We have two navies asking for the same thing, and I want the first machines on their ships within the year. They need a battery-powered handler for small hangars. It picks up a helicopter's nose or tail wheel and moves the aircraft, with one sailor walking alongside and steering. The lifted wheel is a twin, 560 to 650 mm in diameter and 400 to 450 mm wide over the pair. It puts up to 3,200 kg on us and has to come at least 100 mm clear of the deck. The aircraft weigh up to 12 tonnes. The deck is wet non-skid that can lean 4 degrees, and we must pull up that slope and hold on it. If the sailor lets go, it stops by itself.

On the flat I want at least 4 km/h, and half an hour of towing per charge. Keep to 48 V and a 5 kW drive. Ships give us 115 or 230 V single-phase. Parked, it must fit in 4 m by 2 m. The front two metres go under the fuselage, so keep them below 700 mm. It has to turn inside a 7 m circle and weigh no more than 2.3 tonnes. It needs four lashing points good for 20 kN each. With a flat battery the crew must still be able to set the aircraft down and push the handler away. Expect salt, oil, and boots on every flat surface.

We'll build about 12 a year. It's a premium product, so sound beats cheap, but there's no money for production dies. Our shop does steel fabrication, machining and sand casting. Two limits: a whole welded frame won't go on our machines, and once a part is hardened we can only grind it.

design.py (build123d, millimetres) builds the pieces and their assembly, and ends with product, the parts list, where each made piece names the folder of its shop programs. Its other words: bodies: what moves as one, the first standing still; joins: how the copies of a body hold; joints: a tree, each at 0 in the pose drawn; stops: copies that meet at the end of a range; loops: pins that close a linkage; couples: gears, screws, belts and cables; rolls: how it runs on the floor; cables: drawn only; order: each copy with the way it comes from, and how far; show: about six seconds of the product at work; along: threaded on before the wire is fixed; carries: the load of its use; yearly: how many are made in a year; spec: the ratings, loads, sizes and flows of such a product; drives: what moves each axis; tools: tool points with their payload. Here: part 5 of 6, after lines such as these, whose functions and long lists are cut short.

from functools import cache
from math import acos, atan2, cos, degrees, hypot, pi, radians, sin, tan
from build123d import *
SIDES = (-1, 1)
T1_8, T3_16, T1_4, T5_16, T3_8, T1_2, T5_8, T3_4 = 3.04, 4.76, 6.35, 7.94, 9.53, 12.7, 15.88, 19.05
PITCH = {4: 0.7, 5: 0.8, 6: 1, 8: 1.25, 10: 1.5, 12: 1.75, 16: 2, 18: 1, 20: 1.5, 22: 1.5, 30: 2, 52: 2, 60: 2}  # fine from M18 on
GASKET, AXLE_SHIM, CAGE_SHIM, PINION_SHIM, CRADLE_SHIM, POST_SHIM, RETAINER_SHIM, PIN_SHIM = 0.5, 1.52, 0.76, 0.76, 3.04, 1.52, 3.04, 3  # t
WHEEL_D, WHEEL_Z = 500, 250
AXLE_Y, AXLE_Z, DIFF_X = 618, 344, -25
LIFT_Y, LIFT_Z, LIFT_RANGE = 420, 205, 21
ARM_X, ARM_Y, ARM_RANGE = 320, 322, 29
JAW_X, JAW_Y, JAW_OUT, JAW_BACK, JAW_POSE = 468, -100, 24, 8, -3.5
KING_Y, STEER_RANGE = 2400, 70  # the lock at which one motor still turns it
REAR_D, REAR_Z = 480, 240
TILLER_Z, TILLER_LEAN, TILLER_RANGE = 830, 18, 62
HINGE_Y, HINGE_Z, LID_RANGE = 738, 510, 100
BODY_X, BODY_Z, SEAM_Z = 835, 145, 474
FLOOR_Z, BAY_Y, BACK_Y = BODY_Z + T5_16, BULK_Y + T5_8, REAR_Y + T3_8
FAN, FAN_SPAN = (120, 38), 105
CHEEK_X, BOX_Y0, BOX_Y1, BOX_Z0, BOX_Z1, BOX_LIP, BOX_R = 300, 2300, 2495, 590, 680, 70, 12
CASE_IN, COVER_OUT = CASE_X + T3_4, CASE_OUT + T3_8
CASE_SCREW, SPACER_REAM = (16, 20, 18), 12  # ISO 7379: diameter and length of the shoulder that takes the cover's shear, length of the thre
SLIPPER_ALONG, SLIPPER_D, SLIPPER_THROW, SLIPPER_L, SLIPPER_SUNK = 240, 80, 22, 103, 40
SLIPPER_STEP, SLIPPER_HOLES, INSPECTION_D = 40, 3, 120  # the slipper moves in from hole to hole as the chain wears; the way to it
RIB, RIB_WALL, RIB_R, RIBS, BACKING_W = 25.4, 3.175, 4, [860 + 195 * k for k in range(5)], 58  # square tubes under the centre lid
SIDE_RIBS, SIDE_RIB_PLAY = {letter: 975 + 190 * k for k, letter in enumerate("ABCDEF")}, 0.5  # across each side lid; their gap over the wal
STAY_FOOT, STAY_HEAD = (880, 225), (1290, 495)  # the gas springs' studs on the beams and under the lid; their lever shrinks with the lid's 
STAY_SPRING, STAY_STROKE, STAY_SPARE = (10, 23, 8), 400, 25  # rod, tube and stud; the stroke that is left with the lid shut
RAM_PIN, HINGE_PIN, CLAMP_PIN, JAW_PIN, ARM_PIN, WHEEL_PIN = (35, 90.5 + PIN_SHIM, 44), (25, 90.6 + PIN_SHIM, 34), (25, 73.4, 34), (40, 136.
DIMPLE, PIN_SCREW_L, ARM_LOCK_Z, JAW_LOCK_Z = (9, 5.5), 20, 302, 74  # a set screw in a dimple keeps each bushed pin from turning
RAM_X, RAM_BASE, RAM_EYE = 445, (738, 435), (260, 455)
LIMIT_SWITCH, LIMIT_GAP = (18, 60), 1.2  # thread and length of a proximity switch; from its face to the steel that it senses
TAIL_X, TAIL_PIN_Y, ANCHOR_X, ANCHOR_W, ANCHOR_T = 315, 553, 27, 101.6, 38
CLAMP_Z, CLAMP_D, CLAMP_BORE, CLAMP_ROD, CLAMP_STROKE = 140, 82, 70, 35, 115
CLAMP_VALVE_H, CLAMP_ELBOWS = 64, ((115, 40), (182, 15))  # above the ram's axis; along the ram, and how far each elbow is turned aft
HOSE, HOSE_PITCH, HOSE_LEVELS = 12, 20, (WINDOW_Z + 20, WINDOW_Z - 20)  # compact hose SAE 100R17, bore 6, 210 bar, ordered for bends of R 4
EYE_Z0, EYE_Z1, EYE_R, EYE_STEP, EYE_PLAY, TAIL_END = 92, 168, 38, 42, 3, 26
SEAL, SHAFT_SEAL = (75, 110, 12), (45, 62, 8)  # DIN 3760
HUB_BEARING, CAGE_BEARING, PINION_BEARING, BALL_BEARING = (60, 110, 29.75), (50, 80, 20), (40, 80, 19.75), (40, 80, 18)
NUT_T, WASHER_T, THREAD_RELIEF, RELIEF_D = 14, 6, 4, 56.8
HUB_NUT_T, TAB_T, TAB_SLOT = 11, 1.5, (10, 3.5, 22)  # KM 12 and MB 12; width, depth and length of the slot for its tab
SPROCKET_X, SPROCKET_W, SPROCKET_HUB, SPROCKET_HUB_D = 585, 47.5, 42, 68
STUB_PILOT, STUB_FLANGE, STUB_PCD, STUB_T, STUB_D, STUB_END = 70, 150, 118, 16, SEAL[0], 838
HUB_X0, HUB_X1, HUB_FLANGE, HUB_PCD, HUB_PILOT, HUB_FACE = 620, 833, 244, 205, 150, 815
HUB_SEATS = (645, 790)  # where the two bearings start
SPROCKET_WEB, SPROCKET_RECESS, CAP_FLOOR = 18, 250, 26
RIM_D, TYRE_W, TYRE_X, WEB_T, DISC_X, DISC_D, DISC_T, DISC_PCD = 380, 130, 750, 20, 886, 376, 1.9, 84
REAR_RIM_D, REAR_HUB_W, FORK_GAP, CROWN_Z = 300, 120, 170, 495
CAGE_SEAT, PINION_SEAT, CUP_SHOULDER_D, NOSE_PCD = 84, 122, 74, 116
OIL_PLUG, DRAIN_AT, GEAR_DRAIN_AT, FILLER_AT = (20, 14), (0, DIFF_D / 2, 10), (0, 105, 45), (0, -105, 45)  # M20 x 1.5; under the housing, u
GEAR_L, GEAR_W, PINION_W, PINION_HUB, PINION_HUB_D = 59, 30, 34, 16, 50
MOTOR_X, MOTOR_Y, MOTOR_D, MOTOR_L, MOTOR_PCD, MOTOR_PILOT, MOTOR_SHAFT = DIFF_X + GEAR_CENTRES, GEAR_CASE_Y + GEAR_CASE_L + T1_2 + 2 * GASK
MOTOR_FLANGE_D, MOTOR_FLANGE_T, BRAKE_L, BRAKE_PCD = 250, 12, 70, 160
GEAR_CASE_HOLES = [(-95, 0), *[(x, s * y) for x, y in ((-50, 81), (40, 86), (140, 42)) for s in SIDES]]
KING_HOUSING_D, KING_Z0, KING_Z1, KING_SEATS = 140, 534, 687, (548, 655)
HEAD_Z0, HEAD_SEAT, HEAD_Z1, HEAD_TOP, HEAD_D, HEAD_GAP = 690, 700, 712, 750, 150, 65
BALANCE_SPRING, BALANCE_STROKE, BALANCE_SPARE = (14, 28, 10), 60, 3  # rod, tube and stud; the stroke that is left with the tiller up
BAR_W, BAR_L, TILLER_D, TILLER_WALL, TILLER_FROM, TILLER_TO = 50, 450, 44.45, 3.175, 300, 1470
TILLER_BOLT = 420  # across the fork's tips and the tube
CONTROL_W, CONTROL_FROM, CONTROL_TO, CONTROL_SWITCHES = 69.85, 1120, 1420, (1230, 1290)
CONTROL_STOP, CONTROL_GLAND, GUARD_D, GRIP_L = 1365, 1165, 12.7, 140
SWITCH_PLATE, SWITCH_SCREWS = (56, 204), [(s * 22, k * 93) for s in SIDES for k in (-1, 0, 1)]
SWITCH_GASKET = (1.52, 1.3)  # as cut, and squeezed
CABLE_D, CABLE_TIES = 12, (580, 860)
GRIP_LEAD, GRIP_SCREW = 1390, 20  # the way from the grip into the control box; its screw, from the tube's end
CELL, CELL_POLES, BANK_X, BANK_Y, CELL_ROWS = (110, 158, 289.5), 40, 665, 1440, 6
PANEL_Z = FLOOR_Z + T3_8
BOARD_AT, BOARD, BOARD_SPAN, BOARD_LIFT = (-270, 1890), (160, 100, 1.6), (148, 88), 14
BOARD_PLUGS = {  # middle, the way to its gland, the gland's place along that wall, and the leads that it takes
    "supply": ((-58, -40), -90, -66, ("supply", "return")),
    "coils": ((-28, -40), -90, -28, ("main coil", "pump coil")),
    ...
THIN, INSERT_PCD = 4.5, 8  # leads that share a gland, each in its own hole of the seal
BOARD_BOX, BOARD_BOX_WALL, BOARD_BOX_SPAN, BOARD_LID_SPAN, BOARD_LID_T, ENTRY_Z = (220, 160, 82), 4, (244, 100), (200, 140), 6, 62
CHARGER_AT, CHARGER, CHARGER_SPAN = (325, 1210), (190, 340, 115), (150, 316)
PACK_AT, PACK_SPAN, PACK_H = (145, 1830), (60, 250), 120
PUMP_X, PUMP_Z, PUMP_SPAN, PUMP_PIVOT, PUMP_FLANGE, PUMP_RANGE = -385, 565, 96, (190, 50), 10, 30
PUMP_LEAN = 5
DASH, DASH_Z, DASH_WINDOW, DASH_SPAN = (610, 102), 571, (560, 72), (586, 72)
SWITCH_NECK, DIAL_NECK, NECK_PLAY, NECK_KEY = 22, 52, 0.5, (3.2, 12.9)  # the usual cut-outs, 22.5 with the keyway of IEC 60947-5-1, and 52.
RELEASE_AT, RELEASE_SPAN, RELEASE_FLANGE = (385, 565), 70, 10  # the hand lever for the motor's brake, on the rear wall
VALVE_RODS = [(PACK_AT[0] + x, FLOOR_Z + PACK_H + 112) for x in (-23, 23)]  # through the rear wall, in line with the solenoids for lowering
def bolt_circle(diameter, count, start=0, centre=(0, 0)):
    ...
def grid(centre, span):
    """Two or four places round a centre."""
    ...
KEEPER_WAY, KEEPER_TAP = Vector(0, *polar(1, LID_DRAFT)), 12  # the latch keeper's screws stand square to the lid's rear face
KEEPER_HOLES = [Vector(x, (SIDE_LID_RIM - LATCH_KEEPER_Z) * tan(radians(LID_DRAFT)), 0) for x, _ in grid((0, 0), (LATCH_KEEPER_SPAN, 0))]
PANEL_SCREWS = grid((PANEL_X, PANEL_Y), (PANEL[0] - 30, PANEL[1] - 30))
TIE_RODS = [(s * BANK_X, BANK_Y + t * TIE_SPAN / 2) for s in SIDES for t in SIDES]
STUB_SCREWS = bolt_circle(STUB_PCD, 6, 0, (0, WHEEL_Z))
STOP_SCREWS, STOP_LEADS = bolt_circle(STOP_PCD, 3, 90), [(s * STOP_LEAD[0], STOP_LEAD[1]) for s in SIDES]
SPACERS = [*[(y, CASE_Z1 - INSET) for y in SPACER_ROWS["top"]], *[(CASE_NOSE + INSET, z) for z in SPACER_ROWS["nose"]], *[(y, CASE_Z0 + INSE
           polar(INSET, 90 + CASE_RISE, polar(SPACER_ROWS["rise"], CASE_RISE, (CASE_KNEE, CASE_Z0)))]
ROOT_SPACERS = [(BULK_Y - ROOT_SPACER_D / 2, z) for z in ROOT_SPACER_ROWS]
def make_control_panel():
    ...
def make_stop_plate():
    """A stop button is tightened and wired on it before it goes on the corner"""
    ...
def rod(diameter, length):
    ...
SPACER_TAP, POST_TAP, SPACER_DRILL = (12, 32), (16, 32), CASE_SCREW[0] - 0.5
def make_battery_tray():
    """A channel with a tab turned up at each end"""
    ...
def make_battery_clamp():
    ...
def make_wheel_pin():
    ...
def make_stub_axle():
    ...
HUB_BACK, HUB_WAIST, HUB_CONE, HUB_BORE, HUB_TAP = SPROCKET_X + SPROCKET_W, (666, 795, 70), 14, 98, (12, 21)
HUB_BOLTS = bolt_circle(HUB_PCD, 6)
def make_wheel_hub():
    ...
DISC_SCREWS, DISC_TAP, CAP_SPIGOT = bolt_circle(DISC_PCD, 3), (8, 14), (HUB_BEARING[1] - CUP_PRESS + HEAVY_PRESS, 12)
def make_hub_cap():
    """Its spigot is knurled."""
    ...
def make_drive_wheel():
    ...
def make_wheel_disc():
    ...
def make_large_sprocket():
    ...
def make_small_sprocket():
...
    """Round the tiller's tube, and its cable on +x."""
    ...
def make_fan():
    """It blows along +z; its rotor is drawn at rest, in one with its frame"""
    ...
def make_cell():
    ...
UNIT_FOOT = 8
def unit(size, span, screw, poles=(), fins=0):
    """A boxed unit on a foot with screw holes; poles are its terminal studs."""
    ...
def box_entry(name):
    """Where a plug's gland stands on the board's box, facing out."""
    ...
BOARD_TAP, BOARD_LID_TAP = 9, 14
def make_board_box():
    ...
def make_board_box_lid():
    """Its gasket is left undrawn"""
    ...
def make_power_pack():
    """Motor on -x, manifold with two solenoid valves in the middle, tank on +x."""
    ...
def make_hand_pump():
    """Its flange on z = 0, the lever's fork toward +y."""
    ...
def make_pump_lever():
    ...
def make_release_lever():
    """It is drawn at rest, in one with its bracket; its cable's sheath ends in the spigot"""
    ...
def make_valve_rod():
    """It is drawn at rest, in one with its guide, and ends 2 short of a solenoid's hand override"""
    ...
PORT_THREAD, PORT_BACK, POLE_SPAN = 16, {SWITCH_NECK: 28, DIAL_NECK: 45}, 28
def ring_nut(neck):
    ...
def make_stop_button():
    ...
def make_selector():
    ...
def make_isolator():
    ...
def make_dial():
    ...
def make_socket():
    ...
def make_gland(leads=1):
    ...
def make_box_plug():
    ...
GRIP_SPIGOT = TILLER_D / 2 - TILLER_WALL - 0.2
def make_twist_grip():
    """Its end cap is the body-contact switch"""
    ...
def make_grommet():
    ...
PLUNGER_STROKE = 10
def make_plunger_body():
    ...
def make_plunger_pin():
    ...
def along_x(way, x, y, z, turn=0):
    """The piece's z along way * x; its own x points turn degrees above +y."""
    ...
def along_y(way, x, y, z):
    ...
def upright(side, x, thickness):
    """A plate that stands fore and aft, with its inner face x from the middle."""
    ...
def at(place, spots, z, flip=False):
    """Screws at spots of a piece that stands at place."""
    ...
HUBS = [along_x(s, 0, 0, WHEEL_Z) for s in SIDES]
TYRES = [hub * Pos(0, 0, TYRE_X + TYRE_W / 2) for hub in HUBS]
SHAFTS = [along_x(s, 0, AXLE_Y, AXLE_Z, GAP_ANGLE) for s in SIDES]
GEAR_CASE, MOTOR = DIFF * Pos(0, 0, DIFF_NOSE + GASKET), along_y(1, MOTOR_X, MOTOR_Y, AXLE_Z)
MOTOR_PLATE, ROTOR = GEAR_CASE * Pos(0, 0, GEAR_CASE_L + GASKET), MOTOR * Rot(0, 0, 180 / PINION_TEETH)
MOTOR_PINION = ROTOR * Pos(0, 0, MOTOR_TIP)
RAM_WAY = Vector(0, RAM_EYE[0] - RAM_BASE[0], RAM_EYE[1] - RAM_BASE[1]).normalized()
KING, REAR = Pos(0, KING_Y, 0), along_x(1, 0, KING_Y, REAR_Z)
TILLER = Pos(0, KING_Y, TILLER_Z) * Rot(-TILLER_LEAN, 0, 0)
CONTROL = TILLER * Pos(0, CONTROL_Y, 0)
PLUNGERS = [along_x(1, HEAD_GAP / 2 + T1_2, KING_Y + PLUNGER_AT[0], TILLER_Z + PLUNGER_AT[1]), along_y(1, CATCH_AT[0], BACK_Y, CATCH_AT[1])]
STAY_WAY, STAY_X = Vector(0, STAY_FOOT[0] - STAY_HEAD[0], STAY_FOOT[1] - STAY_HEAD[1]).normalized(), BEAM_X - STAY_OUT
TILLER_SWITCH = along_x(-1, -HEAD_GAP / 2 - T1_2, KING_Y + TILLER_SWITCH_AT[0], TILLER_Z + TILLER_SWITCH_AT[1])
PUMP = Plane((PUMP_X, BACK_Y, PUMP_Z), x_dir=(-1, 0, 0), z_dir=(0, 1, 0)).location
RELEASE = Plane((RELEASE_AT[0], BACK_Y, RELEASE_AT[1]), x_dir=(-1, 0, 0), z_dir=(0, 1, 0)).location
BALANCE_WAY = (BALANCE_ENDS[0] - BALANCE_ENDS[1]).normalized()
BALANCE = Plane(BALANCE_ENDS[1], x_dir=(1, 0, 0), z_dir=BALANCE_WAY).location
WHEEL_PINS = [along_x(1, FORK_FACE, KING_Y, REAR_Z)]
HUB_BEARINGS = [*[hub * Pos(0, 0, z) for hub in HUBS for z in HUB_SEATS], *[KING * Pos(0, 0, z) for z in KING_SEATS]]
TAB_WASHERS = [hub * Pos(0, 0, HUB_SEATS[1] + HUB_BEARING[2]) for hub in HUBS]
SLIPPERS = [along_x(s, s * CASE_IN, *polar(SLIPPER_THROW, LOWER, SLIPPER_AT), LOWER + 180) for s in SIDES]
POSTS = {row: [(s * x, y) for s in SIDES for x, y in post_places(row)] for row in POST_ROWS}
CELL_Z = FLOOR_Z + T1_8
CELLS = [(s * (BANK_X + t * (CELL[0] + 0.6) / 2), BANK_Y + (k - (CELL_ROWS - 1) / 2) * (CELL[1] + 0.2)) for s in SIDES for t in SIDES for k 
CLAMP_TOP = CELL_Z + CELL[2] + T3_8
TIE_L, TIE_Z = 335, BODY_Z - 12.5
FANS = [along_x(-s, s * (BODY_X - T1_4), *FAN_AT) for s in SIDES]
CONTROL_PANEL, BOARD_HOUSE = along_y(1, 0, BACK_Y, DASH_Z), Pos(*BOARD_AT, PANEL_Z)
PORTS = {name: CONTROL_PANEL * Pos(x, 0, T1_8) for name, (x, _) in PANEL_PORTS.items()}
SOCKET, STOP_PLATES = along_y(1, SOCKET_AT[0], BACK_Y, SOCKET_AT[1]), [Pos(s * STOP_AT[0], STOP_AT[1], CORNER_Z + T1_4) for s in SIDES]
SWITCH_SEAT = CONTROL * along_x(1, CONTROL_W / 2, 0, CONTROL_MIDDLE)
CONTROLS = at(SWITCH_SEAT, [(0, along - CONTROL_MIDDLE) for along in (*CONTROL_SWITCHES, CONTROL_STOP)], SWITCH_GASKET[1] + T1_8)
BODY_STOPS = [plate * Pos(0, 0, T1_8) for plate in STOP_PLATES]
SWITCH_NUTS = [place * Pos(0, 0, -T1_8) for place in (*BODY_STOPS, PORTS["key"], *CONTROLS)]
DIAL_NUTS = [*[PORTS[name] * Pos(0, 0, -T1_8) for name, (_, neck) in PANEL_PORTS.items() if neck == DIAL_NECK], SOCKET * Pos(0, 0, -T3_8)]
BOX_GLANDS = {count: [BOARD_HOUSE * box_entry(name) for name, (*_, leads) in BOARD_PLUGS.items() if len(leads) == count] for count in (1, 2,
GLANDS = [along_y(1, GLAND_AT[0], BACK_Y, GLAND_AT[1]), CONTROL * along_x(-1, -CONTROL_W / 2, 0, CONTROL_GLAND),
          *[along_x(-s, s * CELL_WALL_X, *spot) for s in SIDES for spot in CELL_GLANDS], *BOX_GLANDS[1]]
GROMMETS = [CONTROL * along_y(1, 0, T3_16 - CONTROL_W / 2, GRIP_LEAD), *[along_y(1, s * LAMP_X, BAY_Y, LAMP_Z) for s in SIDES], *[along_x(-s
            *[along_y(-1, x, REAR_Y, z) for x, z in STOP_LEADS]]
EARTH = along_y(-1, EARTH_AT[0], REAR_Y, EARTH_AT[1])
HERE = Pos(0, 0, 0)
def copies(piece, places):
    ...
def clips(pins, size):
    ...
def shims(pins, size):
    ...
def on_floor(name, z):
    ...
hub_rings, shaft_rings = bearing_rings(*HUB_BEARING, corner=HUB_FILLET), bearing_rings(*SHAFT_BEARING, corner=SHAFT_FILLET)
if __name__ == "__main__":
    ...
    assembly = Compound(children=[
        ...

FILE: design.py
        *copies(sunk_screw(8, 25), at(MOTOR_PLATE, GEAR_CASE_HOLES, T1_2)),  # Motor plate screw
        MOTOR * Pos(0, 0, -GASKET) * make_motor_gasket(),  # Motor gasket-1
        MOTOR * make_motor(),  # Motor-1
        ROTOR * make_motor_rotor(),  # Motor rotor-1
        MOTOR_PINION * make_motor_pinion(),  # Motor pinion-1
        MOTOR_PINION * along_y(1, 0, MOTOR_SHAFT / 2 + 10, PINION_W + PINION_HUB / 2) * headless_screw(8, 10),  # Set screw-1
        *copies(cap_screw(12, 25), at(MOTOR, bolt_circle(MOTOR_PCD, 4), MOTOR_FLANGE_T)),  # Motor screw
        MOTOR * Pos(0, 0, MOTOR_L) * make_brake(),  # Brake-1
        ROTOR * make_brake_hub(),  # Brake hub-1
        *copies(cap_screw(8, 65), at(MOTOR, bolt_circle(BRAKE_PCD, 3, 90), MOTOR_L + BRAKE_L - 18)),  # Brake screw

        *copies(make_small_sprocket(), [shaft * Pos(0, 0, SPROCKET_X) for shaft in SHAFTS]),  # Small sprocket
        *copies(make_large_sprocket(), [hub * Pos(0, 0, SPROCKET_X) for hub in HUBS]),  # Large sprocket
        *copies(cap_screw(12, 35), [spot for hub in HUBS for spot in at(hub, HUB_BOLTS, HUB_BACK - SPROCKET_WEB, True)]),  # Sprocket screw
        *copies(make_chain(), [Plane.YZ.offset(s * (SPROCKET_X + SPROCKET_W / 2)).location for s in SIDES]),  # Chain
        *copies(make_chain_slipper(), SLIPPERS),  # Chain slipper
        *copies(cap_screw(16, 80), [slipper * Pos(SLIPPER_THROW, 0, SLIPPER_L - SLIPPER_SUNK) for slipper in SLIPPERS]),  # Slipper screw
        *copies(make_stub_axle(), HUBS),  # Stub axle
        *copies(cap_screw(12, 35), [along_x(s, s * (CASE_IN + STUB_T), *spot) for s in SIDES for spot in STUB_SCREWS]),  # Stub screw
        *copies(make_wheel_hub(), HUBS),  # Wheel hub
        *copies(hub_rings[0], HUB_BEARINGS),  # Hub bearing cone
        *copies(hub_rings[1], HUB_BEARINGS),  # Hub bearing cup
        *copies(lip_seal(*SEAL), [*[hub * Pos(0, 0, HUB_X0 + 1) for hub in HUBS], KING * Pos(0, 0, KING_Z0 + 1)]),  # Lip seal
        *copies(make_tab_washer(), TAB_WASHERS),  # Tab washer
        *copies(make_locknut(HUB_NUT_T), [washer * Pos(0, 0, TAB_T) for washer in TAB_WASHERS]),  # Hub nut
        *copies(make_drive_wheel(), HUBS),  # Drive wheel
        *copies(tyre(WHEEL_D, RIM_D, TYRE_W, 22), TYRES),  # Drive tyre
        *copies(tyre_band(RIM_D), TYRES),  # Drive tyre band
        *copies(hex_bolt(16, 40), [spot for hub in HUBS for spot in at(hub, HUB_BOLTS, HUB_FACE + WEB_T)]),  # Wheel bolt
        *copies(make_hub_cap(), HUBS),  # Hub cap
        *copies(make_wheel_disc(), [hub * Pos(0, 0, DISC_X) * Rot(180, 0, 0) for hub in HUBS]),  # Wheel disc
        *copies(button_screw(8, 12, 14, 4.4), [spot for hub in HUBS for spot in at(hub, DISC_SCREWS, DISC_X + DISC_T)]),  # Disc screw

        KING * make_kingpin(),  # Kingpin-1
        HUB_BEARINGS[-1] * Pos(0, 0, HUB_BEARING[2]) * make_locknut(),  # Locknut-1
        KING * Pos(0, 0, CROWN_Z) * make_fork_crown(),  # Fork crown-1
        *copies(make_fork_leg(), [Pos(0, KING_Y, REAR_Z) * upright(s, FORK_GAP / 2, T5_8) for s in SIDES]),  # Fork leg
        REAR * make_rear_wheel(),  # Rear wheel-1
        REAR * tyre(REAR_D, REAR_RIM_D, TYRE_W, 50, (-12, 12)),  # Rear tyre-1
        REAR * tyre_band(REAR_RIM_D),  # Rear tyre band-1
        *copies(make_wheel_spacer(), [along_x(s, s * REAR_HUB_W / 2, KING_Y, REAR_Z) for s in SIDES]),  # Wheel spacer
        *copies(make_wheel_pin(), WHEEL_PINS),  # Wheel pin
        *shims(WHEEL_PINS, WHEEL_PIN),  # Wheel washer
        *clips(WHEEL_PINS, WHEEL_PIN),  # Wheel circlip
        KING * Pos(0, 0, KING_Z1) * make_felt_ring(),  # Felt ring-1
        KING * make_steering_head(),  # Steering head-1
        *copies(make_head_cheek(), [Pos(0, KING_Y, TILLER_Z) * upright(s, HEAD_GAP / 2, T1_2) for s in SIDES]),  # Head cheek
        along_x(1, -HEAD_GAP / 2 - T1_2, KING_Y + STOP_BAR[0], TILLER_Z + STOP_BAR[1]) * make_stop_bar(),  # Stop bar-1
        *copies(make_plunger_body(), PLUNGERS),  # Plunger body
        *copies(make_plunger_pin(), PLUNGERS),  # Plunger pin
        TILLER_SWITCH * limit_switch(TILLER_SWITCH_REACH),  # Tiller switch-1
        *copies(make_tiller_bar(), [TILLER * upright(s, TILLER_D / 2, T3_8) for s in SIDES]),  # Tiller bar
        BALANCE * make_balance_tube(),  # Balance tube-1
        BALANCE * Pos(0, 0, BALANCE_L) * Rot(180, 0, 0) * make_balance_rod(),  # Balance rod-1
        along_x(1, -TILLER_D / 2, BALANCE_ENDS[1].Y, BALANCE_ENDS[1].Z) * spring_stud(BALANCE_SPRING[2]),  # Balance stud-1
        along_x(1, -HEAD_GAP / 2, BALANCE_ENDS[0].Y, BALANCE_ENDS[0].Z) * spring_stud(BALANCE_SPRING[2], BALANCE_ENDS[0].X + HEAD_GAP / 2),  # Balance foot-1
        TILLER * Pos(0, 0, TILLER_FROM) * make_tiller_tube(),  # Tiller tube-1
        TILLER * along_x(-1, -TILLER_D / 2 - T3_8, 0, TILLER_BOLT) * hex_bolt(10, 80),  # Tiller bolt-1
        TILLER * along_x(1, TILLER_D / 2 + T3_8, 0, TILLER_BOLT) * lock_nut(10),  # Tiller nut-1
        CONTROL * make_control_box(),  # Control box-1
        SWITCH_SEAT * make_switch_gasket(),  # Switch gasket-1
        SWITCH_SEAT * Pos(0, 0, SWITCH_GASKET[1]) * make_switch_plate(),  # Switch plate-1
        *copies(button_screw(4, 10, 7.6, 2.2), at(SWITCH_SEAT, SWITCH_SCREWS, SWITCH_GASKET[1] + T1_8)),  # Switch plate screw

        *copies(make_box_plug(), [CONTROL * Pos(0, 0, CONTROL_FROM) * Rot(180, 0, 0), CONTROL * Pos(0, 0, CONTROL_TO)]),  # Box plug
        CONTROL * Pos(0, (CONTROL_W + GUARD_D) / 2, GUARD_START) * make_grip_guard(),  # Grip guard-1
        TILLER * Pos(0, 0, TILLER_TO) * make_twist_grip(),  # Twist grip-1
        TILLER * along_x(1, TILLER_D / 2, 0, TILLER_TO - GRIP_SCREW) * button_screw(5, 16, 9.5, 2.75),  # Grip screw-1
        *copies(make_grommet(), GROMMETS),  # Grommet
        *copies(make_selector(), CONTROLS[:2]),  # Function switch
        *copies(make_stop_button(), [*BODY_STOPS, CONTROLS[2]]),  # Stop button
        *copies(ring_nut(SWITCH_NECK), SWITCH_NUTS),  # Switch nut
        *copies(make_gland(), GLANDS),  # Cable gland
        *copies(make_cable_tie(), [TILLER * Pos(0, 0, along) * Rot(0, 0, 180) for along in CABLE_TIES]),  # Cable tie

        *copies(make_battery_tray(), [Pos(s * BANK_X, BANK_Y, FLOOR_Z) for s in SIDES]),  # Battery tray
        *copies(make_cell(), at(HERE, CELLS, CELL_Z)),  # Cell
        *copies(make_battery_clamp(), [Pos(s * BANK_X, BANK_Y, CLAMP_TOP - T3_8) for s in SIDES]),  # Battery clamp
        *copies(rod(8, -TIE_L), at(HERE, TIE_RODS, TIE_Z + TIE_L)),  # Tie rod
        *copies(lock_nut(8), [*at(HERE, TIE_RODS, CLAMP_TOP), *at(HERE, TIE_RODS, BODY_Z, True)]),  # Tie nut
        *copies(make_fan(), FANS),  # Battery fan
        *copies(cap_screw(4, 45), [spot for fan in FANS for spot in at(fan, grid((0, 0), (FAN_SPAN, FAN_SPAN)), FAN[1])]),  # Fan screw
        Pos(0, 0, FLOOR_Z) * make_electrics_panel(),  # Electrics panel-1
        *copies(flat_ring(8.4, 16, 1.6), at(HERE, PANEL_SCREWS, PANEL_Z)),  # Panel washer
        *copies(cap_screw(8, 20), at(HERE, PANEL_SCREWS, PANEL_Z + 1.6)),  # Panel screw
        on_floor("controller", PANEL_Z),  # Traction controller-1
        on_floor("fuse", PANEL_Z),  # Main fuse-1
        on_floor("main contactor", PANEL_Z),  # Main contactor-1
        on_floor("pump contactor", PANEL_Z),  # Pump contactor-1
        on_floor("converter", PANEL_Z),  # Converter-1
        on_floor("fuse block", PANEL_Z),  # Fuse block-1
        *copies(cap_screw(6, 16), at(HERE, UNIT_SCREWS, PANEL_Z + UNIT_FOOT)),  # Unit screw
        BOARD_HOUSE * make_board_box(),  # Board box-1
        *copies(make_gland(2), BOX_GLANDS[2]),  # Twin gland
        *copies(make_gland(3), BOX_GLANDS[3]),  # Triple gland
        *copies(make_gland(4), BOX_GLANDS[4]),  # Quad gland
        BOARD_HOUSE * Pos(0, 0, BOARD_LIFT) * make_interlock_board(),  # Interlock board-1
        *copies(cap_screw(4, 8), at(HERE, BOARD_SCREWS, PANEL_Z + BOARD_LIFT + BOARD[2])),  # Board screw
        BOARD_HOUSE * Pos(0, 0, BOARD_BOX[2]) * make_board_box_lid(),  # Board box lid-1
        *copies(cap_screw(4, 16), at(BOARD_HOUSE, grid((0, 0), BOARD_LID_SPAN), BOARD_BOX[2] + BOARD_LID_T)),  # Box lid screw
        Pos(*CHARGER_AT, FLOOR_Z) * unit(CHARGER, CHARGER_SPAN, 8, fins=11),  # Charger-1
        Pos(*PACK_AT, FLOOR_Z) * make_power_pack(),  # Power pack-1
        *copies(cap_screw(8, 16), at(HERE, [*grid(CHARGER_AT, CHARGER_SPAN), *grid(PACK_AT, PACK_SPAN)], FLOOR_Z + UNIT_FOOT)),  # Foot screw
        PUMP * make_hand_pump(),  # Hand pump-1
        PUMP * Pos(0, PUMP_PIVOT[1], PUMP_PIVOT[0]) * Rot(-PUMP_LEAN, 0, 0) * make_pump_lever(),  # Pump lever-1
        *copies(cap_screw(10, 20), at(PUMP, grid((0, 0), (PUMP_SPAN, 0)), PUMP_FLANGE)),  # Pump screw
        RELEASE * make_release_lever(),  # Release lever-1
        *copies(cap_screw(8, 20), at(RELEASE, grid((0, 0), (RELEASE_SPAN, 0)), RELEASE_FLANGE)),  # Release screw
        *copies(make_valve_rod(), [along_y(1, x, BACK_Y, z) for x, z in VALVE_RODS]),  # Valve rod
        CONTROL_PANEL * make_control_panel(),  # Control panel-1
        *copies(cap_screw(6, 12), at(CONTROL_PANEL, grid((0, 0), DASH_SPAN), T1_8)),  # Control panel screw
        PORTS["isolator"] * make_isolator(),  # Isolator-1
        PORTS["key"] * make_selector(),  # Key switch-1
        PORTS["gauge"] * make_dial(),  # Pressure gauge-1
        PORTS["indicator"] * make_dial(),  # Charge indicator-1
        SOCKET * make_socket(),  # Charging socket-1
        *copies(ring_nut(DIAL_NECK), DIAL_NUTS),  # Ring nut
        *copies(make_stop_plate(), STOP_PLATES),  # Stop plate
        *copies(button_screw(5, 10, 9.5, 2.75), [spot for plate in STOP_PLATES for spot in at(plate, STOP_SCREWS, T1_8)]),  # Stop plate screw
        EARTH * flat_ring(6.4, 12, 1.6),  # Earth washer-1
        EARTH * Pos(0, 0, 1.6) * cap_screw(6, 10),  # Earth screw-1
    ])


# ---------------------------------------------------------------- the product

YELLOW, BLACK, ZINC, STEEL, CHROME = "#dfb90f paint", "black rubber", "zinc steel", "steel", "chrome"
S355, S235, CRMO, CASE_STEEL, IRON, A356 = "structural steel S355", "mild steel S235", "alloy steel 42CrMo4", "case-hardening steel 16MnCr5", "ductile iron", "aluminium A356"
HANDS = ("left", "right")


def made(material, finish, *pieces):
    return {name: {"folder": name.lower().replace(" ", "_"), "material": material, "finish": finish} for name in pieces}


def bought(what, *pieces, **more):
    return {name: {"bought": what, **more} for name in pieces}


def thread(male, size, start, end, pitch=None):
    return {"male": male, "d": size, "pitch": pitch or PITCH[size], "from": list(start), "to": list(end)}


def shank(size, length):
    return [thread(True, size, (0, 0, 0), (0, 0, -length))]


def batch(piece, k=0, count=1):
    """The k-th batch of count copies."""
    return [f"{piece}-{k * count + n + 1}" for n in range(count)]


def one(piece, k=0):
    return batch(piece, k)[0]


def each(k, *pieces):
    return [one(piece, k) for piece in pieces]


def handed(k, piece):
    return f"{HANDS[k].capitalize()} {piece}-1"


def taps(size, places, z, depth, pitch=None):
    return [thread(False, size, (x, y, z), (x, y, z - depth), pitch) for x, y in places]


SWITCH_THREAD, DIAL_THREAD, STUD_ENDS = shank(SWITCH_NECK, PORT_THREAD), shank(DIAL_NECK, PORT_THREAD), [(0, 0, z - RAM_NECK) for z in (0, ROD_STUD[1])]
BOARD_BOX_THREADS = [*taps(4, grid((0, 0), BOARD_SPAN), BOARD_LIFT, BOARD_TAP), *taps(4, grid((0, 0), BOARD_LID_SPAN), BOARD_BOX[2], BOARD_LID_TAP),
                     *[thread(False, 20, *[(box_entry(name) * Pos(0, 0, z)).position for z in (0, -BOARD_BOX_WALL)]) for name in BOARD_PLUGS]]
CLAMP_NAME = f"hydraulic cylinder {CLAMP_BORE}/{CLAMP_ROD} x {CLAMP_STROKE}, 210 bar, clevis ends, pilot check valve with overload relief"
STAY_NAME = f"gas spring {STAY_SPRING[0]}/{STAY_SPRING[1]}, 250 N, stroke {STAY_STROKE}, damped to 0.05 m/s over the last 80 of its extension, with M8 studs"
BALANCE_NAME = f"gas spring {BALANCE_SPRING[0]}/{BALANCE_SPRING[1]}, 1800 N, stroke {BALANCE_STROKE}, damped over its whole extension, with M10 studs"
LAMP_NAME = "sealed red LED lamp 24 V 3 W in a rubber bezel"
SHARED_GLANDS = {"Twin gland": 2, "Triple gland": 3, "Quad gland": 4}
RIB_NAMES = [f"Side rib {letter}" for letter in SIDE_RIBS]
DIFF_NAME = "bevel differential gearbox set 5.3:1, limited slip, preloaded to 100 N m"
pieces = {
    **made(S355, YELLOW, "Floor", "Bulkhead", "Rear wall", "Side wall", "Beam", "Corner sole", "Corner top", "Steering cheek", "Kingpin plate", "Kingpin housing", "Stop peg", "Ram lug",
           "Corner wall", "Case plate", "Case band", "Case spacer", "Root spacer", "Case cover", "Stay lug", "Long post", "Middle post", "Short post", "Hinge strap", "Hinge knuckle", "Backing strip", "Cross tube", "Cradle journal",
           "Pivot block", "Ram anchor", "Cradle housing", "Inner flange", "Outer flange", "Left axle tube", "Right axle tube", "Motor plate", "Kingpin", "Fork crown", "Fork leg",
           "Steering head", "Head cheek", "Stop bar", "Tiller bar", "Tiller tube", "Control box", "Battery clamp",
           "Battery wall", "Root gusset", "Corner doubler", "Cover doubler", "Lid rib"),
    **made(S235, YELLOW, "Steering box", "Battery tray", "Grip guard", "Lid keeper", "Lid peg"),
    **made("steel DC01", YELLOW, "Wheel disc"),
    **made(A356, YELLOW, "Left fairing", "Right fairing"),
    **made(A356, "aluminium", "Gear case"),
    **made("ASA", "#dfb90f plastic", "Centre lid", "Left side lid", "Right side lid"),
    **made("cast steel", YELLOW, "Lift crank"),
    **made(CRMO, YELLOW, "Left arm", "Right arm", "Left jaw", "Right jaw"),
    **made(IRON, YELLOW, "Axle housing", "Axle cover", "Wheel hub", "Drive wheel", "Rear wheel"),
    **made("rubber NBR", BLACK, "Left lining", "Right lining"),
    **made("rubber NR", BLACK, "Wear pad"),
    **made(CRMO, ZINC, "Ram pin", "Hinge pin", "Clamp pin", "Arm pin", "Jaw pin", "Wheel pin"),
    **made(CRMO, "blackened steel", "Stub axle", "Left half shaft", "Right half shaft"),
    **made("steel C45", "blackened steel", "Small sprocket", "Large sprocket", "Bearing spacer", "Cone spacer", "Shaft collar", "Bearing retainer"),
    **made("steel C45", ZINC, "End washer", "Wheel spacer"),
    **made(S355, ZINC, "Hub cap"),
    **made("stainless steel 304", STEEL, "Axle shim", "Cage shim", "Post shim", "Cradle shim", "Pinion shim"),
    **made("card", "card", "Cover gasket", "Nose gasket", "Plate gasket", "Motor gasket"),
    **made("felt", "grey felt", "Felt ring"),
    **made(CASE_STEEL, "blackened steel", "Input gear", "Motor pinion"),
    **made("phosphor bronze", "bronze", "Pin bush", "Cradle bush", "Chain slipper"),
    **made("aluminium 6061-T6", "aluminium", "Electrics panel"),
    **made("aluminium 5052-H32", "black paint", "Control panel"),
    **made("aluminium 5052-H32", "light grey paint", "Tread plate"),
    **made("FR4", "green", "Interlock board"),
    **made(S355, YELLOW, "Lid sill", "Switch tab", "Switch plate", "Stop plate"),
    **made(S355, "dark grey paint", "Ring plate"),
    **made("ASA", "#dfb90f plastic", *RIB_NAMES),
    **made("phosphor bronze", "bronze", "Pivot bush"),
    **made("stainless steel 304", STEEL, "Retainer shim"),
    **made("rubber EPDM", BLACK, "Switch gasket"),
    **made("aluminium 5052-H32", "black paint", "Data plate"),
    **made(S235, YELLOW, "Hose bracket"),
    **bought("ISO4762 M4x8", "Board screw"),
    **bought("ISO4762 M4x16", "Box lid screw"),
    **bought("ISO4762 M4x45", "Fan screw"),
    **bought("ISO4762 M6x10", "Earth screw"),
    **bought("ISO4762 M6x12", "Latch screw", "Control panel screw"),
    **bought("ISO4762 M6x16", "Lamp screw", "Unit screw", "Keeper screw"),
    **bought("ISO4762 M6x40", "Hose clamp screw"),
    **bought("ISO4762 M8x16", "Foot screw"),
    **bought("ISO4762 M8x20", "Panel screw", "Release screw"),
    **bought("ISO4762 M8x25", "Retainer screw"),
    **bought("ISO4762 M8x65", "Brake screw"),
    **bought("ISO4762 M10x20", "Pump screw"),
    **bought("ISO4762 M10x30", "Gear case screw"),
    **bought("ISO4762 M12x25", "Motor screw"),
    **bought("ISO4762 M12x30", "End screw"),
    **bought("shoulder screw ISO 7379 16 x 20, M12, 12.9", "Case screw", material="steel", finish="blackened steel",
             threads=[thread(True, SPACER_TAP[0], (0, 0, -CASE_SCREW[1]), (0, 0, -sum(CASE_SCREW[1:])))]),
    **bought("ISO4762 M12x30", "Flange screw", "Axle screw", finish=YELLOW),
    **bought("ISO4762 M12x35", "Stub screw", finish=YELLOW),
    **bought("ISO4762 M12x35", "Sprocket screw"),
    **bought("ISO4762 M16x40", "Housing screw"),
    **bought("ISO4762 M16x80", "Slipper screw"),
    **bought("ISO4017 M8x25", "Cover bolt", finish=YELLOW),
    **bought("ISO4017 M10x80", "Tiller bolt"),
    **bought("ISO4017 M16x40", "Wheel bolt"),
    **bought("ISO10642 M6x20", "Strap screw", finish=YELLOW),
    **bought("ISO10642 M8x25", "Motor plate screw"),
    **bought("ISO7380 M4x10", "Switch plate screw"),
    **bought("ISO7380 M5x10", "Stop plate screw"),
    **bought("ISO7380 M5x16", "Grip screw", "Tread screw"),
    **bought("ISO7380 M6x12", "Rib screw", finish="blackened steel"),
    **bought("ISO7380 M8x12", "Disc screw", finish="blackened steel"),
    **bought("ISO4026 M8x10", "Set screw"),
    **bought(f"ISO4026 M8x{PIN_SCREW_L}", "Pin screw"),
    **bought("ISO7040 M5", "Tread nut"),
    **bought("ISO7040 M8", "Tie nut"),
    **bought("ISO7040 M10", "Tiller nut"),
    **bought("ISO7089 M6", "Earth washer", "Keeper washer"),
    **bought("ISO7089 M8", "Panel washer"),
    **bought("ISO2338 16x40", "Housing dowel"),
    **bought("ORING 91x3", "O-ring", material="rubber NBR"),
    **bought(f"ROD M8x{TIE_L}", "Tie rod"),
    **bought("flanged button head screw M16 x 35", "Fairing screw", material="steel", finish="black paint", threads=shank(16, 35)),
    **bought("mushroom head knob screw M16 x 35", "Knob screw", material="steel", finish="black paint", threads=shank(16, 35)),
    **{name: {"bought": f"circlip DIN 471 {size[0]}", "material": "stainless spring steel 301", "finish": STEEL, "flexible": True}
       for name, size in (("Ram circlip", RAM_PIN), ("Hinge circlip", HINGE_PIN), ("Clamp circlip", CLAMP_PIN), ("Arm circlip", ARM_PIN), ("Jaw circlip", JAW_PIN), ("Wheel circlip", WHEEL_PIN))},
    **{name: {"bought": f"shim rings DIN 988 {size[0]} x {size[0] + 10}, 0.2 to 1 thick, a pack of {PIN_SHIM} mm", "material": "stainless steel 304", "finish": STEEL}
       for name, size in (("Ram washer", RAM_PIN), ("Hinge washer", HINGE_PIN), ("Wheel washer", WHEEL_PIN))},
    **bought("parallel key DIN 6885 A 12 x 8 x 36", "Key", material="steel C45", finish=STEEL),
    **bought("parallel key DIN 6885 A 12 x 8 x 80", "Sprocket key", material="steel C45", finish=STEEL),
    **bought("bearing locknut KMK 12, M60 x 2, with locking insert", "Locknut", material="steel", finish=STEEL, threads=[thread(False, 60, (0, 0, 0), (0, 0, NUT_T))]),
    **bought("bearing locknut KM 12, M60 x 2", "Hub nut", material="steel", finish=STEEL, threads=[thread(False, 60, (0, 0, 0), (0, 0, HUB_NUT_T))]),
    **bought("tab washer MB 12", "Tab washer", material="steel", finish=STEEL),
    **bought("grease nipple DIN 71412 A M8", "Grease nipple", material="stainless steel 316", finish=STEEL, threads=shank(8, 5.5)),
    **bought("taper roller bearing 32212, 60 x 110 x 29.75", "Hub bearing cone", "Hub bearing cup", material="bearing steel 100Cr6", finish=STEEL),
    **bought("taper roller bearing 32010, 50 x 80 x 20", "Cage bearing cone", "Cage bearing cup", material="bearing steel 100Cr6", finish=STEEL),
    **bought("taper roller bearing 30208, 40 x 80 x 19.75", "Pinion bearing cone", "Pinion bearing cup", material="bearing steel 100Cr6", finish=STEEL),
    **bought("ball bearing 6209-2RS, 45 x 85 x 19", "Shaft bearing inner", "Shaft bearing outer", material="bearing steel 100Cr6", finish=STEEL),
    **bought("ball bearing 6208-2RS, 40 x 80 x 18", "Ball bearing inner", "Ball bearing outer", material="bearing steel 100Cr6", finish=STEEL),
    **bought("rotary shaft lip seal 75 x 110 x 12", "Lip seal", material="rubber NBR", finish=BLACK),
    **bought("rotary shaft lip seal 45 x 62 x 8", "Shaft seal", material="rubber NBR", finish=BLACK),
    **bought("duplex roller chain 16B-2, 76 links", "Chain", material="steel", finish="blackened steel", grams=10400),
    **bought("press-on polyurethane tyre 500 x 130 - 380, for 3300 kg", "Drive tyre", material="TPU", finish=BLACK),
    **bought("press-on polyurethane tyre 500 x 130 - 380, for 3300 kg", "Drive tyre band", material="steel", finish="black paint"),
    **bought("press-on solid rubber tyre 480 x 130 - 300", "Rear tyre", material="rubber NR", finish=BLACK),
    **bought("press-on solid rubber tyre 480 x 130 - 300", "Rear tyre band", material="steel", finish="black paint"),
    **bought(DIFF_NAME, "Differential", "Side gear", material=CASE_STEEL, finish=STEEL),
    **bought(DIFF_NAME, "Bevel pinion", material=CASE_STEEL, finish=STEEL,
             threads=[thread(False, 12, (0, 0, PINION_END), (0, 0, PINION_END - SHAFT_TAP[1]))]),
    **bought("DC traction motor 48 V 5 kW 2100 rpm with speed sensor and oil seal at the drive end", "Motor", material="steel", finish="dark grey paint", grams=42000,
             threads=[thread(False, 8, (x, y, MOTOR_L), (x, y, MOTOR_L - 16)) for x, y in bolt_circle(BRAKE_PCD, 3, 90)]),
    **bought("DC traction motor 48 V 5 kW 2100 rpm with speed sensor and oil seal at the drive end", "Motor rotor", material="steel", finish=STEEL, grams=20000),
    **bought("spring-applied electromagnetic brake 100 N m 24 V 60 W with hand release for a cable", "Brake", material="steel", finish="black paint", grams=9000),
    **bought("spring-applied electromagnetic brake 100 N m 24 V 60 W with hand release for a cable", "Brake hub", material="steel", finish=STEEL),
    **bought("hydraulic cylinder 80/45 x 100, 210 bar, spherical eyes, load-holding valve", "Lift ram", material="steel", finish=YELLOW),
    **bought("hydraulic cylinder 80/45 x 100, 210 bar, spherical eyes, load-holding valve", "Lift rod", material="steel", finish=CHROME, threads=[thread(True, ROD_STUD[0], *STUD_ENDS)]),
    **bought("hydraulic cylinder 80/45 x 100, 210 bar, spherical eyes, load-holding valve", "Rod end", material="steel", finish=YELLOW, threads=[thread(False, ROD_STUD[0], *STUD_ENDS)]),
    **bought("hexagon socket sealing plug DIN 906 M20 x 1.5", "Drain plug", "Level plug", material="steel", finish=ZINC, threads=shank(*OIL_PLUG)),
    **bought("hexagon socket sealing plug DIN 906 M20 x 1.5", "Axle filler plug", material="steel", finish=YELLOW, threads=shank(*OIL_PLUG)),
    **bought("hexagon socket breather plug M20 x 1.5", "Filler plug", material="brass", finish="brass", threads=shank(*OIL_PLUG)),
    **bought(CLAMP_NAME, "Clamp ram", material="steel", finish="dark grey paint", threads=taps(16, [(along, 0) for along, _ in CLAMP_ELBOWS], CLAMP_VALVE_H, ELBOW_THREAD + 4, 1.5)),
    **bought(CLAMP_NAME, "Clamp rod", material="steel", finish=CHROME),
    **bought("adjustable hose elbow M16 x 1.5, 315 bar, with a ball-bearing swivel at the hose", "Hose elbow", material="steel", finish=ZINC, threads=[thread(True, 16, (0, 0, 0), (0, 0, -ELBOW_THREAD), 1.5)]),
    **bought(f"half of a twin clamp body DIN 3015-3, size 1, for two hoses of {HOSE}", "Hose clamp", material="PA6", finish="black plastic"),
    **bought("cover plate for a twin clamp DIN 3015-3, size 1", "Hose clamp cover", material="steel", finish=ZINC),
    **bought("hydraulic power pack 48 V 2 kW, 4.5 L/min, 7 L tank, 175 bar relief, 125 bar reducing valve, two 24 V solenoid valves with hand override", "Power pack", material="steel", finish="dark grey paint", grams=34000),
    **bought("hydraulic hand pump 4 cm3, 200 bar, with lever and release valve", "Hand pump", material="steel", finish=YELLOW, grams=5500),
    **bought("hydraulic hand pump 4 cm3, 200 bar, with lever and release valve", "Pump lever", material="steel", finish="black paint", grams=900),
    **bought("spring-return hand lever with sheathed cable for a brake's hand release", "Release lever", material="steel", finish="black paint", grams=1500),
    **bought("spring-return push rod 8 in a sealed guide M20 x 1.5, locked until its knob is turned", "Valve rod", material="stainless steel 316", finish=STEEL, threads=shank(20, 12)),
    **bought("panel pressure gauge 0 to 250 bar, for a 52 cut-out", "Pressure gauge", material="stainless steel 316", finish=STEEL, grams=220, threads=DIAL_THREAD),
    **bought("weld-on lashing ring 25 kN", "Lashing ring", material=S355, finish="dark grey paint"),
    **bought("ribbed push-in cap 20, head 34", "Pin cap", material="LDPE", finish="#7a1c14 plastic"),
    **bought("rubber T-handle draw latch with steel foot", "Lid latch", material="rubber EPDM", finish=BLACK),
    **bought("keeper for a T-handle draw latch", "Latch keeper", material="stainless steel 316", finish=STEEL,
             threads=[thread(False, 6, hole, hole + KEEPER_WAY * KEEPER_TAP) for hole in KEEPER_HOLES]),
    **bought(f"blanking grommet {INSPECTION_D}", "Inspection plug", material="rubber NBR", finish=BLACK),
    **bought("ribbed end plug for square tube 70 x 70", "Box plug", material="HDPE", finish="#dfb90f plastic"),
    **bought("spring-loaded indexing plunger M20 x 1.5, hardened pin 12", "Plunger body", material="stainless steel 316", finish=STEEL, threads=shank(20, 12)),
    **bought("spring-loaded indexing plunger M20 x 1.5, hardened pin 12", "Plunger pin", material="hardened shaft steel", finish=CHROME),
    **bought(STAY_NAME, "Stay tube", material="steel", finish="black paint"),
    **bought(STAY_NAME, "Stay rod", material="steel", finish=CHROME),
    **bought(STAY_NAME, "Stay stud", material="steel", finish=ZINC, threads=shank(STAY_SPRING[2], 9)),
    **bought(BALANCE_NAME, "Balance tube", material="steel", finish="black paint"),
    **bought(BALANCE_NAME, "Balance rod", material="steel", finish=CHROME),
    **bought(BALANCE_NAME, "Balance stud", "Balance foot", material="steel", finish=ZINC, threads=shank(BALANCE_SPRING[2], 9)),
    **bought("lead-acid traction cell 2 V 210 Ah", "Cell", material="PP", finish="dark grey plastic", grams=12000),
    **bought("sealed DC traction controller 48 V 600 A, with precharge, contactor weld check, emergency reverse input, and low-side outputs for contactor and brake", "Traction controller", material="aluminium", finish="black plastic", grams=4000),
    **bought("fuse 355 A in holder", "Main fuse", material="bakelite", finish="brown plastic", grams=350),
    **bought("fuse block with fuses of 15 A, 40 A and 100 A", "Fuse block", material="PBT-GF30 V0", finish="black plastic", grams=400),
    **bought("contactor 48 V 400 A with magnetic blow-outs, continuous coil 24 V 12 W", "Main contactor", material="PBT-GF30 V0", finish="black plastic", grams=1500),
    **bought("contactor 48 V 150 A, coil 24 V 8 W", "Pump contactor", material="PBT-GF30 V0", finish="black plastic", grams=1100),
    **bought("DC/DC converter 48 V to 24 V 300 W, common negative", "Converter", material="aluminium", finish="aluminium", grams=1400),
    **bought("sealed battery charger 96 to 260 V AC, 48 V 30 A, with input fuse, thermal cut-out and a monitored 24 V fan output", "Charger", material="aluminium", finish="aluminium", grams=8000),
    **bought("ignition-protected fan 120 x 38, 24 V 10 W, 220 m3/h, IP68, with guard and speed signal", "Battery fan", material="PBT-GF30 V0", finish="black plastic", grams=350),
    **bought("die-cast box IP66 220 x 160 x 88, tapped for nine M20 glands", "Board box", material="aluminium A380", finish="grey paint", threads=BOARD_BOX_THREADS),
    **bought("gasketed lid for a die-cast box 220 x 160", "Board box lid", material="aluminium A380", finish="grey paint"),
    **bought(LAMP_NAME, "Lamp", material="PC", finish="#6e120c plastic", grams=230),
    **bought(LAMP_NAME, "Lamp bezel", material="rubber EPDM", finish=BLACK),
    **{name: {"bought": "sealed proximity switch M18 x 1 for steel at 2.5, flush, dry contact, normally open, 24 V 2 A", "material": "stainless steel 316", "finish": STEEL, "grams": 90,
              "threads": shank(LIMIT_SWITCH[0], reach)} for name, reach in (("Tiller switch", TILLER_SWITCH_REACH), ("Cradle switch", CRADLE_SWITCH_REACH))},
    **bought("emergency stop button 22 mm, normally closed, 24 V 6 A", "Stop button", material="PC", finish="#c0281e plastic", grams=70, threads=SWITCH_THREAD),
    **bought("spring-return selector switch 22 mm, 24 V 2 A", "Function switch", material="PC", finish="black plastic", grams=50, threads=SWITCH_THREAD),
    **bought("key switch 22 mm, tow, off, on, 24 V 6 A", "Key switch", material="PC", finish="black plastic", grams=70, threads=SWITCH_THREAD),
    **bought("battery isolator switch 48 V 400 A, for a 52 cut-out", "Isolator", material="PBT-GF30 V0", finish="#c0281e plastic", grams=350, threads=DIAL_THREAD),
    **bought("battery charge indicator 48 V, for a 52 cut-out", "Charge indicator", material="PC", finish="black plastic", grams=120, threads=DIAL_THREAD),
    **bought("sealed charging inlet 250 V 25 A with interlock contact, for a 52 cut-out", "Charging socket", material="PA6", finish="dark grey plastic", grams=150, threads=DIAL_THREAD),
    **bought("ring nut M22 x 1.5", "Switch nut", material="PA6-GF30", finish="black plastic", threads=taps(SWITCH_NECK, [(0, 0)], 0, 6)),
    **bought("ring nut M52 x 2", "Ring nut", material="PA6-GF30", finish="black plastic", threads=taps(DIAL_NECK, [(0, 0)], 0, 6)),
    **bought("two-way twist grip throttle, sprung to neutral between forward and reverse, Hall sensor 5 V, with dead-man switch, and a body-contact switch in its end cap", "Twist grip",
             material="PA6", finish=BLACK, grams=300, threads=[thread(False, 5, (GRIP_SPIGOT, 0, -GRIP_SCREW), (GRIP_SPIGOT - 16, 0, -GRIP_SCREW))]),
    **bought("push-in cable grommet 10 / 6", "Grommet", material="rubber EPDM", finish=BLACK),
    **bought("push-in edge trim for 16 mm plate, made up as a ring", "Window trim", material="rubber EPDM", finish=BLACK),
    **bought("push-in edge trim for 10 mm plate, made up as a ring", "Beam trim", material="rubber EPDM", finish=BLACK),
    **bought("cable tie 7.6 x 290", "Cable tie", material="PA6", finish="black plastic", flexible=True),
    **bought("self-adhesive closed-cell EPDM sponge seal, hollow D 20 x 10", "Lid seal", material="foam", finish=BLACK, grams=60),
    **bought("cable gland M20 x 1.5, IP68, for one cable of 6 to 12", "Cable gland", material="brass", finish="black plastic", threads=shank(20, 9)),
    **{name: {"bought": f"cable gland M20 x 1.5, IP68, with a sealing insert for {count} cables of {THIN}", "material": "brass", "finish": "black plastic", "threads": shank(20, 9)}
       for name, count in SHARED_GLANDS.items()},
}

bodies = {"frame": ["Floor-1"]}
for k, hand in enumerate(HANDS):
    bodies |= {
        f"{hand} wheel": [*each(k, "Wheel hub", "Lip seal", "Large sprocket", "Drive wheel", "Drive tyre", "Drive tyre band", "Hub cap", "Wheel disc"), *batch("Hub bearing cup", k, 2),
                          *batch("Sprocket screw", k, 6), *batch("Wheel bolt", k, 6), *batch("Disc screw", k, 3)],
        f"{hand} half shaft": [handed(k, "half shaft"), *each(k, "Side gear", "Shaft bearing inner", "Shaft collar", "Sprocket key", "Small sprocket", "End washer", "End screw")],
        f"{hand} arm": [handed(k, "arm"), *each(k, "Arm pin", "Arm circlip", "Pin cap", "Grease nipple", "Pin screw", "Clamp pin", "Clamp circlip"), *batch("Pin bush", k, 2)],
        f"{hand} jaw": [handed(k, "jaw"), handed(k, "lining"), *each(k, "Jaw pin", "Jaw circlip"), *each(2 + k, "Grease nipple", "Pin screw")],
        f"{hand} ram": [one("Lift ram", k)],
        f"{hand} rod": each(k, "Lift rod", "Rod end"),
        f"{hand} clamp ram": [one("Clamp ram", k), *batch("Hose elbow", k, 2)],
        f"{hand} clamp rod": [one("Clamp rod", k)],
        f"{hand} stay": [one("Stay tube", k)],
        f"{hand} stay rod": [one("Stay rod", k)],
    }
bodies |= {
    "differential": ["Differential-1", *batch("Cage bearing cone", 0, 2)],
    "pinion": ["Bevel pinion-1", "Input gear-1", "Cone spacer-1", *batch("Pinion bearing cone", 0, 2), *batch("Pinion shim", 0, 2), "Key-1", *each(2, "End washer", "End screw")],
    "rotor": ["Motor rotor-1", "Motor pinion-1", "Set screw-1", "Brake hub-1"],
    "cradle": ["Cross tube-1", *[c for piece in ("Cradle journal", "Lift crank", "Pivot block") for c in batch(piece, 0, 2)], *batch("Pivot bush", 0, 4),
               "Ram anchor-1", *[c for piece in ("Ram pin", "Ram washer", "Ram circlip", "Clamp pin", "Clamp circlip") for c in batch(piece, 1, 2)]],
    "steering": [*each(0, "Kingpin", "Fork crown", "Steering head", "Wheel pin", "Wheel washer", "Wheel circlip", "Plunger body", "Locknut", "Balance foot", "Stop bar", "Tiller switch"),
                 *[c for piece in ("Hinge pin", "Hinge washer", "Hinge circlip") for c in batch(piece, 1, 2)],
                 "Key-2", *each(3, "End washer", "End screw"), *[c for piece in ("Fork leg", "Wheel spacer", "Head cheek") for c in batch(piece, 0, 2)],
                 *batch("Hub bearing cone", 2, 2), *batch("Ball bearing inner", 0, 2)],
    "rear wheel": ["Rear wheel-1", "Rear tyre-1", "Rear tyre band-1", *batch("Ball bearing outer", 0, 2)],
    "tiller": [*each(0, "Tiller tube", "Tiller bolt", "Tiller nut", "Control box", "Grip guard", "Twist grip", "Grip screw", "Grommet"), *[c for piece in ("Tiller bar", "Box plug", "Function switch", "Cable tie") for c in batch(piece, 0, 2)],
               "Stop button-3", *batch("Switch nut", 1, 3), "Cable gland-2", "Balance stud-1", "Switch plate-1", "Switch gasket-1", *batch("Switch plate screw", 0, len(SWITCH_SCREWS))],
    "balance": ["Balance tube-1"],
    "balance rod": ["Balance rod-1"],
    "plunger": ["Plunger pin-1"],
    "lid catch": ["Plunger pin-2"],
    "lid": ["Centre lid-1", *[c for piece in ("Hinge strap", "Hinge knuckle", "Backing strip", "Stay lug") for c in batch(piece, 0, 2)], *batch("Strap screw", 0, 12),
            *batch("Stay stud", 1, 2), "Lid keeper-3", "Tread plate-1", *batch("Tread screw", 0, 4), *batch("Tread nut", 0, 4), *batch("Lid rib", 0, len(RIBS)), *batch("Rib screw", 0, 2)],
    "pump lever": ["Pump lever-1"],
}


def joined(how, first, *others):
    return [[first, other, how] for other in others]

# Welds are MIG fillets; bonds are methacrylate, or contact adhesive on wear pads, seals and felt. The jaws' linings are hot-bonded with vulcanising cement.
# Screws without a locking nut go in with thread locker, and those that end in the oil with thread sealant. Hub bearings and chains are packed with marine grease; the bushes have nipples.
joins = [
    *joined("weld", "Floor-1", "Bulkhead-1", "Rear wall-1"),
    *joined("weld", "Kingpin housing-1", "Kingpin plate-1", "Steering box-1"),
    ["Kingpin plate-1", "Steering box-1", "weld"],
    ["Case plate-1", "Switch tab-1", "weld"],
    ["Steering cheek-2", "Data plate-1", "glue"],
    *joined("weld", "Fork crown-1", "Kingpin-1", "Fork leg-1", "Fork leg-2"),
    *joined("weld", "Control box-1", "Tiller tube-1", "Grip guard-1"),
    *joined("press", "Control box-1", "Box plug-1", "Box plug-2", "Grommet-1"),
    *joined("press", "Rear wheel-1", "Rear tyre band-1", *batch("Ball bearing outer", 0, 2)),
    *joined("press", "Kingpin housing-1", "Lip seal-3", *batch("Hub bearing cup", 2, 2)),
    ["Cross tube-1", "Ram anchor-1", "weld"],
    ["Kingpin housing-1", "Felt ring-1", "glue"],
    *joined("glue", "Centre lid-1", "Lid keeper-3"),
    *[[post, one("Post shim", k), "glue"] for k, post in enumerate(c for row in POSTS for c in batch(f"{row.capitalize()} post", 0, len(POSTS[row])))],
    *joined("tie", "Tiller tube-1", *batch("Cable tie", 0, 2)),  # drawn tight, and held by their own ratchets
    *[[*each(k, f"{kind} pin", f"{kind} circlip"), "snap"] for kind, count in (("Ram", 4), ("Hinge", 4), ("Clamp", 4), ("Arm", 2), ("Jaw", 2), ("Wheel", 1)) for k in range(count)],
]
for k in range(2):
    joins += [
        *joined("weld", "Floor-1", *each(k, "Side wall", "Beam", "Battery wall", "Corner sole", "Battery tray")),
        *joined("weld", *each(k, "Corner sole", "Corner wall", "Corner doubler", "Steering cheek")),
        *joined("weld", "Bulkhead-1", *each(k, "Side wall", "Beam", "Battery wall", "Case plate", "Case band", "Lid peg"), *batch("Ram lug", k, 2), *batch("Root spacer", k, len(ROOT_SPACERS))),
        *joined("press", "Bulkhead-1", one("Window trim", k), one("Grommet", 1 + k)),
        ["Bulkhead-1", one("Hose bracket", k), "weld"],
        *joined("weld", one("Root gusset", k), "Bulkhead-1", *each(k, "Beam", "Battery wall")),
        *joined("weld", *each(k, "Lid sill", "Battery wall", "Root gusset"), "Rear wall-1"),
        [*each(k, "Lid sill", "Lid seal"), "glue"],
        [*each(k, "Beam", "Beam trim"), "press"],
        [one("Battery wall", k), one("Grommet", 3 + k), "press"],
        ["Rear wall-1", one("Grommet", 5 + k), "press"],
        *joined("weld", "Rear wall-1", *each(k, "Side wall", "Beam", "Battery wall", "Corner wall", "Corner top", "Steering cheek")),
        *joined("weld", *each(k, "Corner wall", "Corner doubler", "Corner top", "Steering cheek", "Ring plate")),
        [one("Ring plate", k), one("Lashing ring", 2 + k), "weld"],
        *joined("weld", one("Steering cheek", k), "Steering box-1", "Kingpin plate-1"),
        ["Steering box-1", one("Stop peg", k), "weld"],
        *joined("weld", one("Case plate", k), one("Case band", k), *batch("Case spacer", k, len(SPACERS)), *batch("Root spacer", k, len(ROOT_SPACERS))),
        *joined("press", one("Case plate", k), *batch("Housing dowel", k, 2)),
        *joined("weld", one("Case band", k), *batch("Case spacer", k, len(SPACERS)), *batch("Long post", k, 4), *batch("Middle post", k, 2), *batch("Short post", k, 2)),
        *joined("weld", *each(k, "Cover doubler", "Case cover", "Lashing ring")),
        [*each(k, "Case cover", "Inspection plug"), "press"],
        [*each(k, "Case plate", "Wear pad"), "glue"],
        [*each(k, "Hinge strap", "Hinge knuckle"), "weld"],
        *joined("weld", *each(k, "Backing strip", "Stay lug"), *batch("Lid rib", 0, len(RIBS))),
        *joined("glue", handed(k, "side lid"), *each(k, "Lid keeper", *RIB_NAMES)),
        # A side lid comes off by hand: its draw latch is unhooked, and it slides aft off its peg; neither has a joint
        *joined("rests", handed(k, "side lid"), "Bulkhead-1", one("Corner top", k)),
        *joined("weld", "Cross tube-1", *each(k, "Cradle journal", "Lift crank", "Pivot block")),
        [*each(k, "Cradle housing", "Cradle bush"), "press"],
        *joined("press", one("Pivot block", k), *batch("Pivot bush", k, 2)),
        *joined("press", handed(k, "arm"), *batch("Pin bush", k, 2)),
        [*each(k, "Arm pin", "Pin cap"), "press"],
        [handed(k, "jaw"), handed(k, "lining"), "glue"],
        *joined("weld", handed(k, "axle tube"), *each(k, "Inner flange", "Outer flange")),
        [*each(k, "Inner flange", "Cage bearing cup"), "press"],
        [*each(k, "Outer flange", "Shaft seal"), "press"],
        ["Differential-1", one("Cage bearing cone", k), "press"],
        *joined("press", handed(k, "half shaft"), *each(k, "Shaft bearing inner", "Shaft collar")),
        *joined("press", one("Wheel hub", k), *each(k, "Lip seal", "Hub cap"), *batch("Hub bearing cup", k, 2)),
        [*each(k, "Drive wheel", "Drive tyre band"), "press"],
        *joined("weld", one("Head cheek", k), "Steering head-1", "Stop bar-1"),
        ["Tiller tube-1", one("Tiller bar", k), "weld"],
    ]

X, Y, Z = (1, 0, 0), (0, 1, 0), (0, 0, 1)


def hinge(name, on, point, axis, moves=None, **more):
    return {"name": name, "type": "hinge", "on": on, "moves": moves or name, "at": list(point), "axis": list(axis), **more}


def slide(name, on, point, axis, travel, moves=None, **more):
    return {"name": name, "type": "slide", "on": on, "moves": moves or name, "at": list(point), "axis": list(axis), "range": travel, **more}


def swivel(side):
    """A jaw's range from where it stands; positive turns its toe outward."""
    return [-JAW_BACK - side * JAW_POSE, JAW_OUT - side * JAW_POSE]


joints = [
    hinge("lift", "frame", (0, LIFT_Y, LIFT_Z), (-1, 0, 0), "cradle", range=[0, LIFT_RANGE]),
    hinge("steering", "frame", (0, KING_Y, BOX_Z1), Z, range=[-STEER_RANGE, STEER_RANGE], holds_by="hand"),
    hinge("rear wheel", "steering", (0, KING_Y, REAR_Z), X),
    slide("plunger", "steering", PLUNGERS[0].position, X, [0, PLUNGER_STROKE], holds_by=["Plunger pin-1", "Plunger body-1"]),
    # The plunger holds the tiller upright; lowered and let go, it is brought back up by its gas spring
    hinge("tiller", "steering", (0, KING_Y, TILLER_Z), (-1, 0, 0), range=[0, TILLER_RANGE], after={"plunger": PLUNGER_STROKE}, holds_by=["Plunger pin-1", "Tiller bar-2"]),
    hinge("balance", "tiller", BALANCE_ENDS[1], X),
    slide("balance rod", "balance", BALANCE_ENDS[0], -BALANCE_WAY, [-BALANCE_SPARE, BALANCE_STROKE - BALANCE_SPARE]),
    slide("lid catch", "frame", PLUNGERS[1].position, Y, [0, PLUNGER_STROKE], holds_by=["Plunger pin-2", "Plunger body-2"]),
    # The catch holds the lid shut; it is the gas springs that lift it off its seat, balance it and hold it open
    hinge("lid", "frame", (0, HINGE_Y, HINGE_Z), X, range=[0, LID_RANGE], after={"lid catch": PLUNGER_STROKE}, holds_by=["Plunger pin-2", "Lid keeper-3"]),
    # Only the drag of the pump's seals and the oil under its piston hold the lever
    hinge("pump lever", "frame", (PUMP * Pos(0, PUMP_PIVOT[1], PUMP_PIVOT[0])).position, X, range=[0, PUMP_RANGE], holds_by=["Pump lever-1", "Hand pump-1"]),
    hinge("traction", "frame", (DIFF_X, AXLE_Y, AXLE_Z), X, "differential"),
    hinge("pinion", "frame", (DIFF_X, AXLE_Y + PINION_SEAT, AXLE_Z), Y),
    hinge("rotor", "frame", (MOTOR_X, MOTOR_Y, AXLE_Z), Y),
]
loops = [{"between": ["balance rod", "steering"], "at": list(BALANCE_ENDS[0]), "axis": X}]
for k, (hand, s) in enumerate(zip(HANDS, SIDES)):
    joints += [
        hinge(f"{hand} wheel", "frame", (s * HUB_SEATS[0], 0, WHEEL_Z), X),
        hinge(f"{hand} half shaft", "frame", (s * AXLE_END, AXLE_Y, AXLE_Z), X),
        hinge(f"{hand} arm", "cradle", (s * ARM_X, ARM_Y, LIFT_Z), (0, 0, -s), range=[0, ARM_RANGE]),
        # A jaw is free at any opening, and the tyre turns it; its outer stop lies beyond the pod's wall until the arm has closed
        hinge(f"{hand} jaw", f"{hand} arm", (s * JAW_X, JAW_Y, EYE_Z1), (0, 0, s), range=swivel(s), after={f"{hand} arm": ARM_RANGE * 3 / 4}, holds_by="load"),
        hinge(f"{hand} ram", "frame", (s * RAM_X, *RAM_BASE), X),
        slide(f"{hand} rod", f"{hand} ram", (s * RAM_X, *RAM_EYE), -RAM_WAY, [-2, 98]),
        hinge(f"{hand} clamp ram", "cradle", (s * ANCHOR_X, TAIL_PIN_Y, CLAMP_Z), Z),
        slide(f"{hand} clamp rod", f"{hand} clamp ram", (s * TAIL_X, TAIL_PIN_Y, CLAMP_Z), (s, 0, 0), [-0.5, CLAMP_STROKE - 0.5]),
        hinge(f"{hand} stay", "lid", (s * STAY_X, *STAY_HEAD), X),
        slide(f"{hand} stay rod", f"{hand} stay", (s * STAY_X, *STAY_FOOT), STAY_WAY, [-STAY_SPARE, STAY_STROKE - STAY_SPARE]),
    ]
    loops += [{"between": [f"{hand} rod", "cradle"], "at": [s * RAM_X, *RAM_EYE], "axis": X},
              {"between": [f"{hand} clamp rod", f"{hand} arm"], "at": [s * TAIL_X, TAIL_PIN_Y, CLAMP_Z], "axis": Z},
              {"between": [f"{hand} stay rod", "frame"], "at": [s * STAY_X, *STAY_FOOT], "axis": X}]
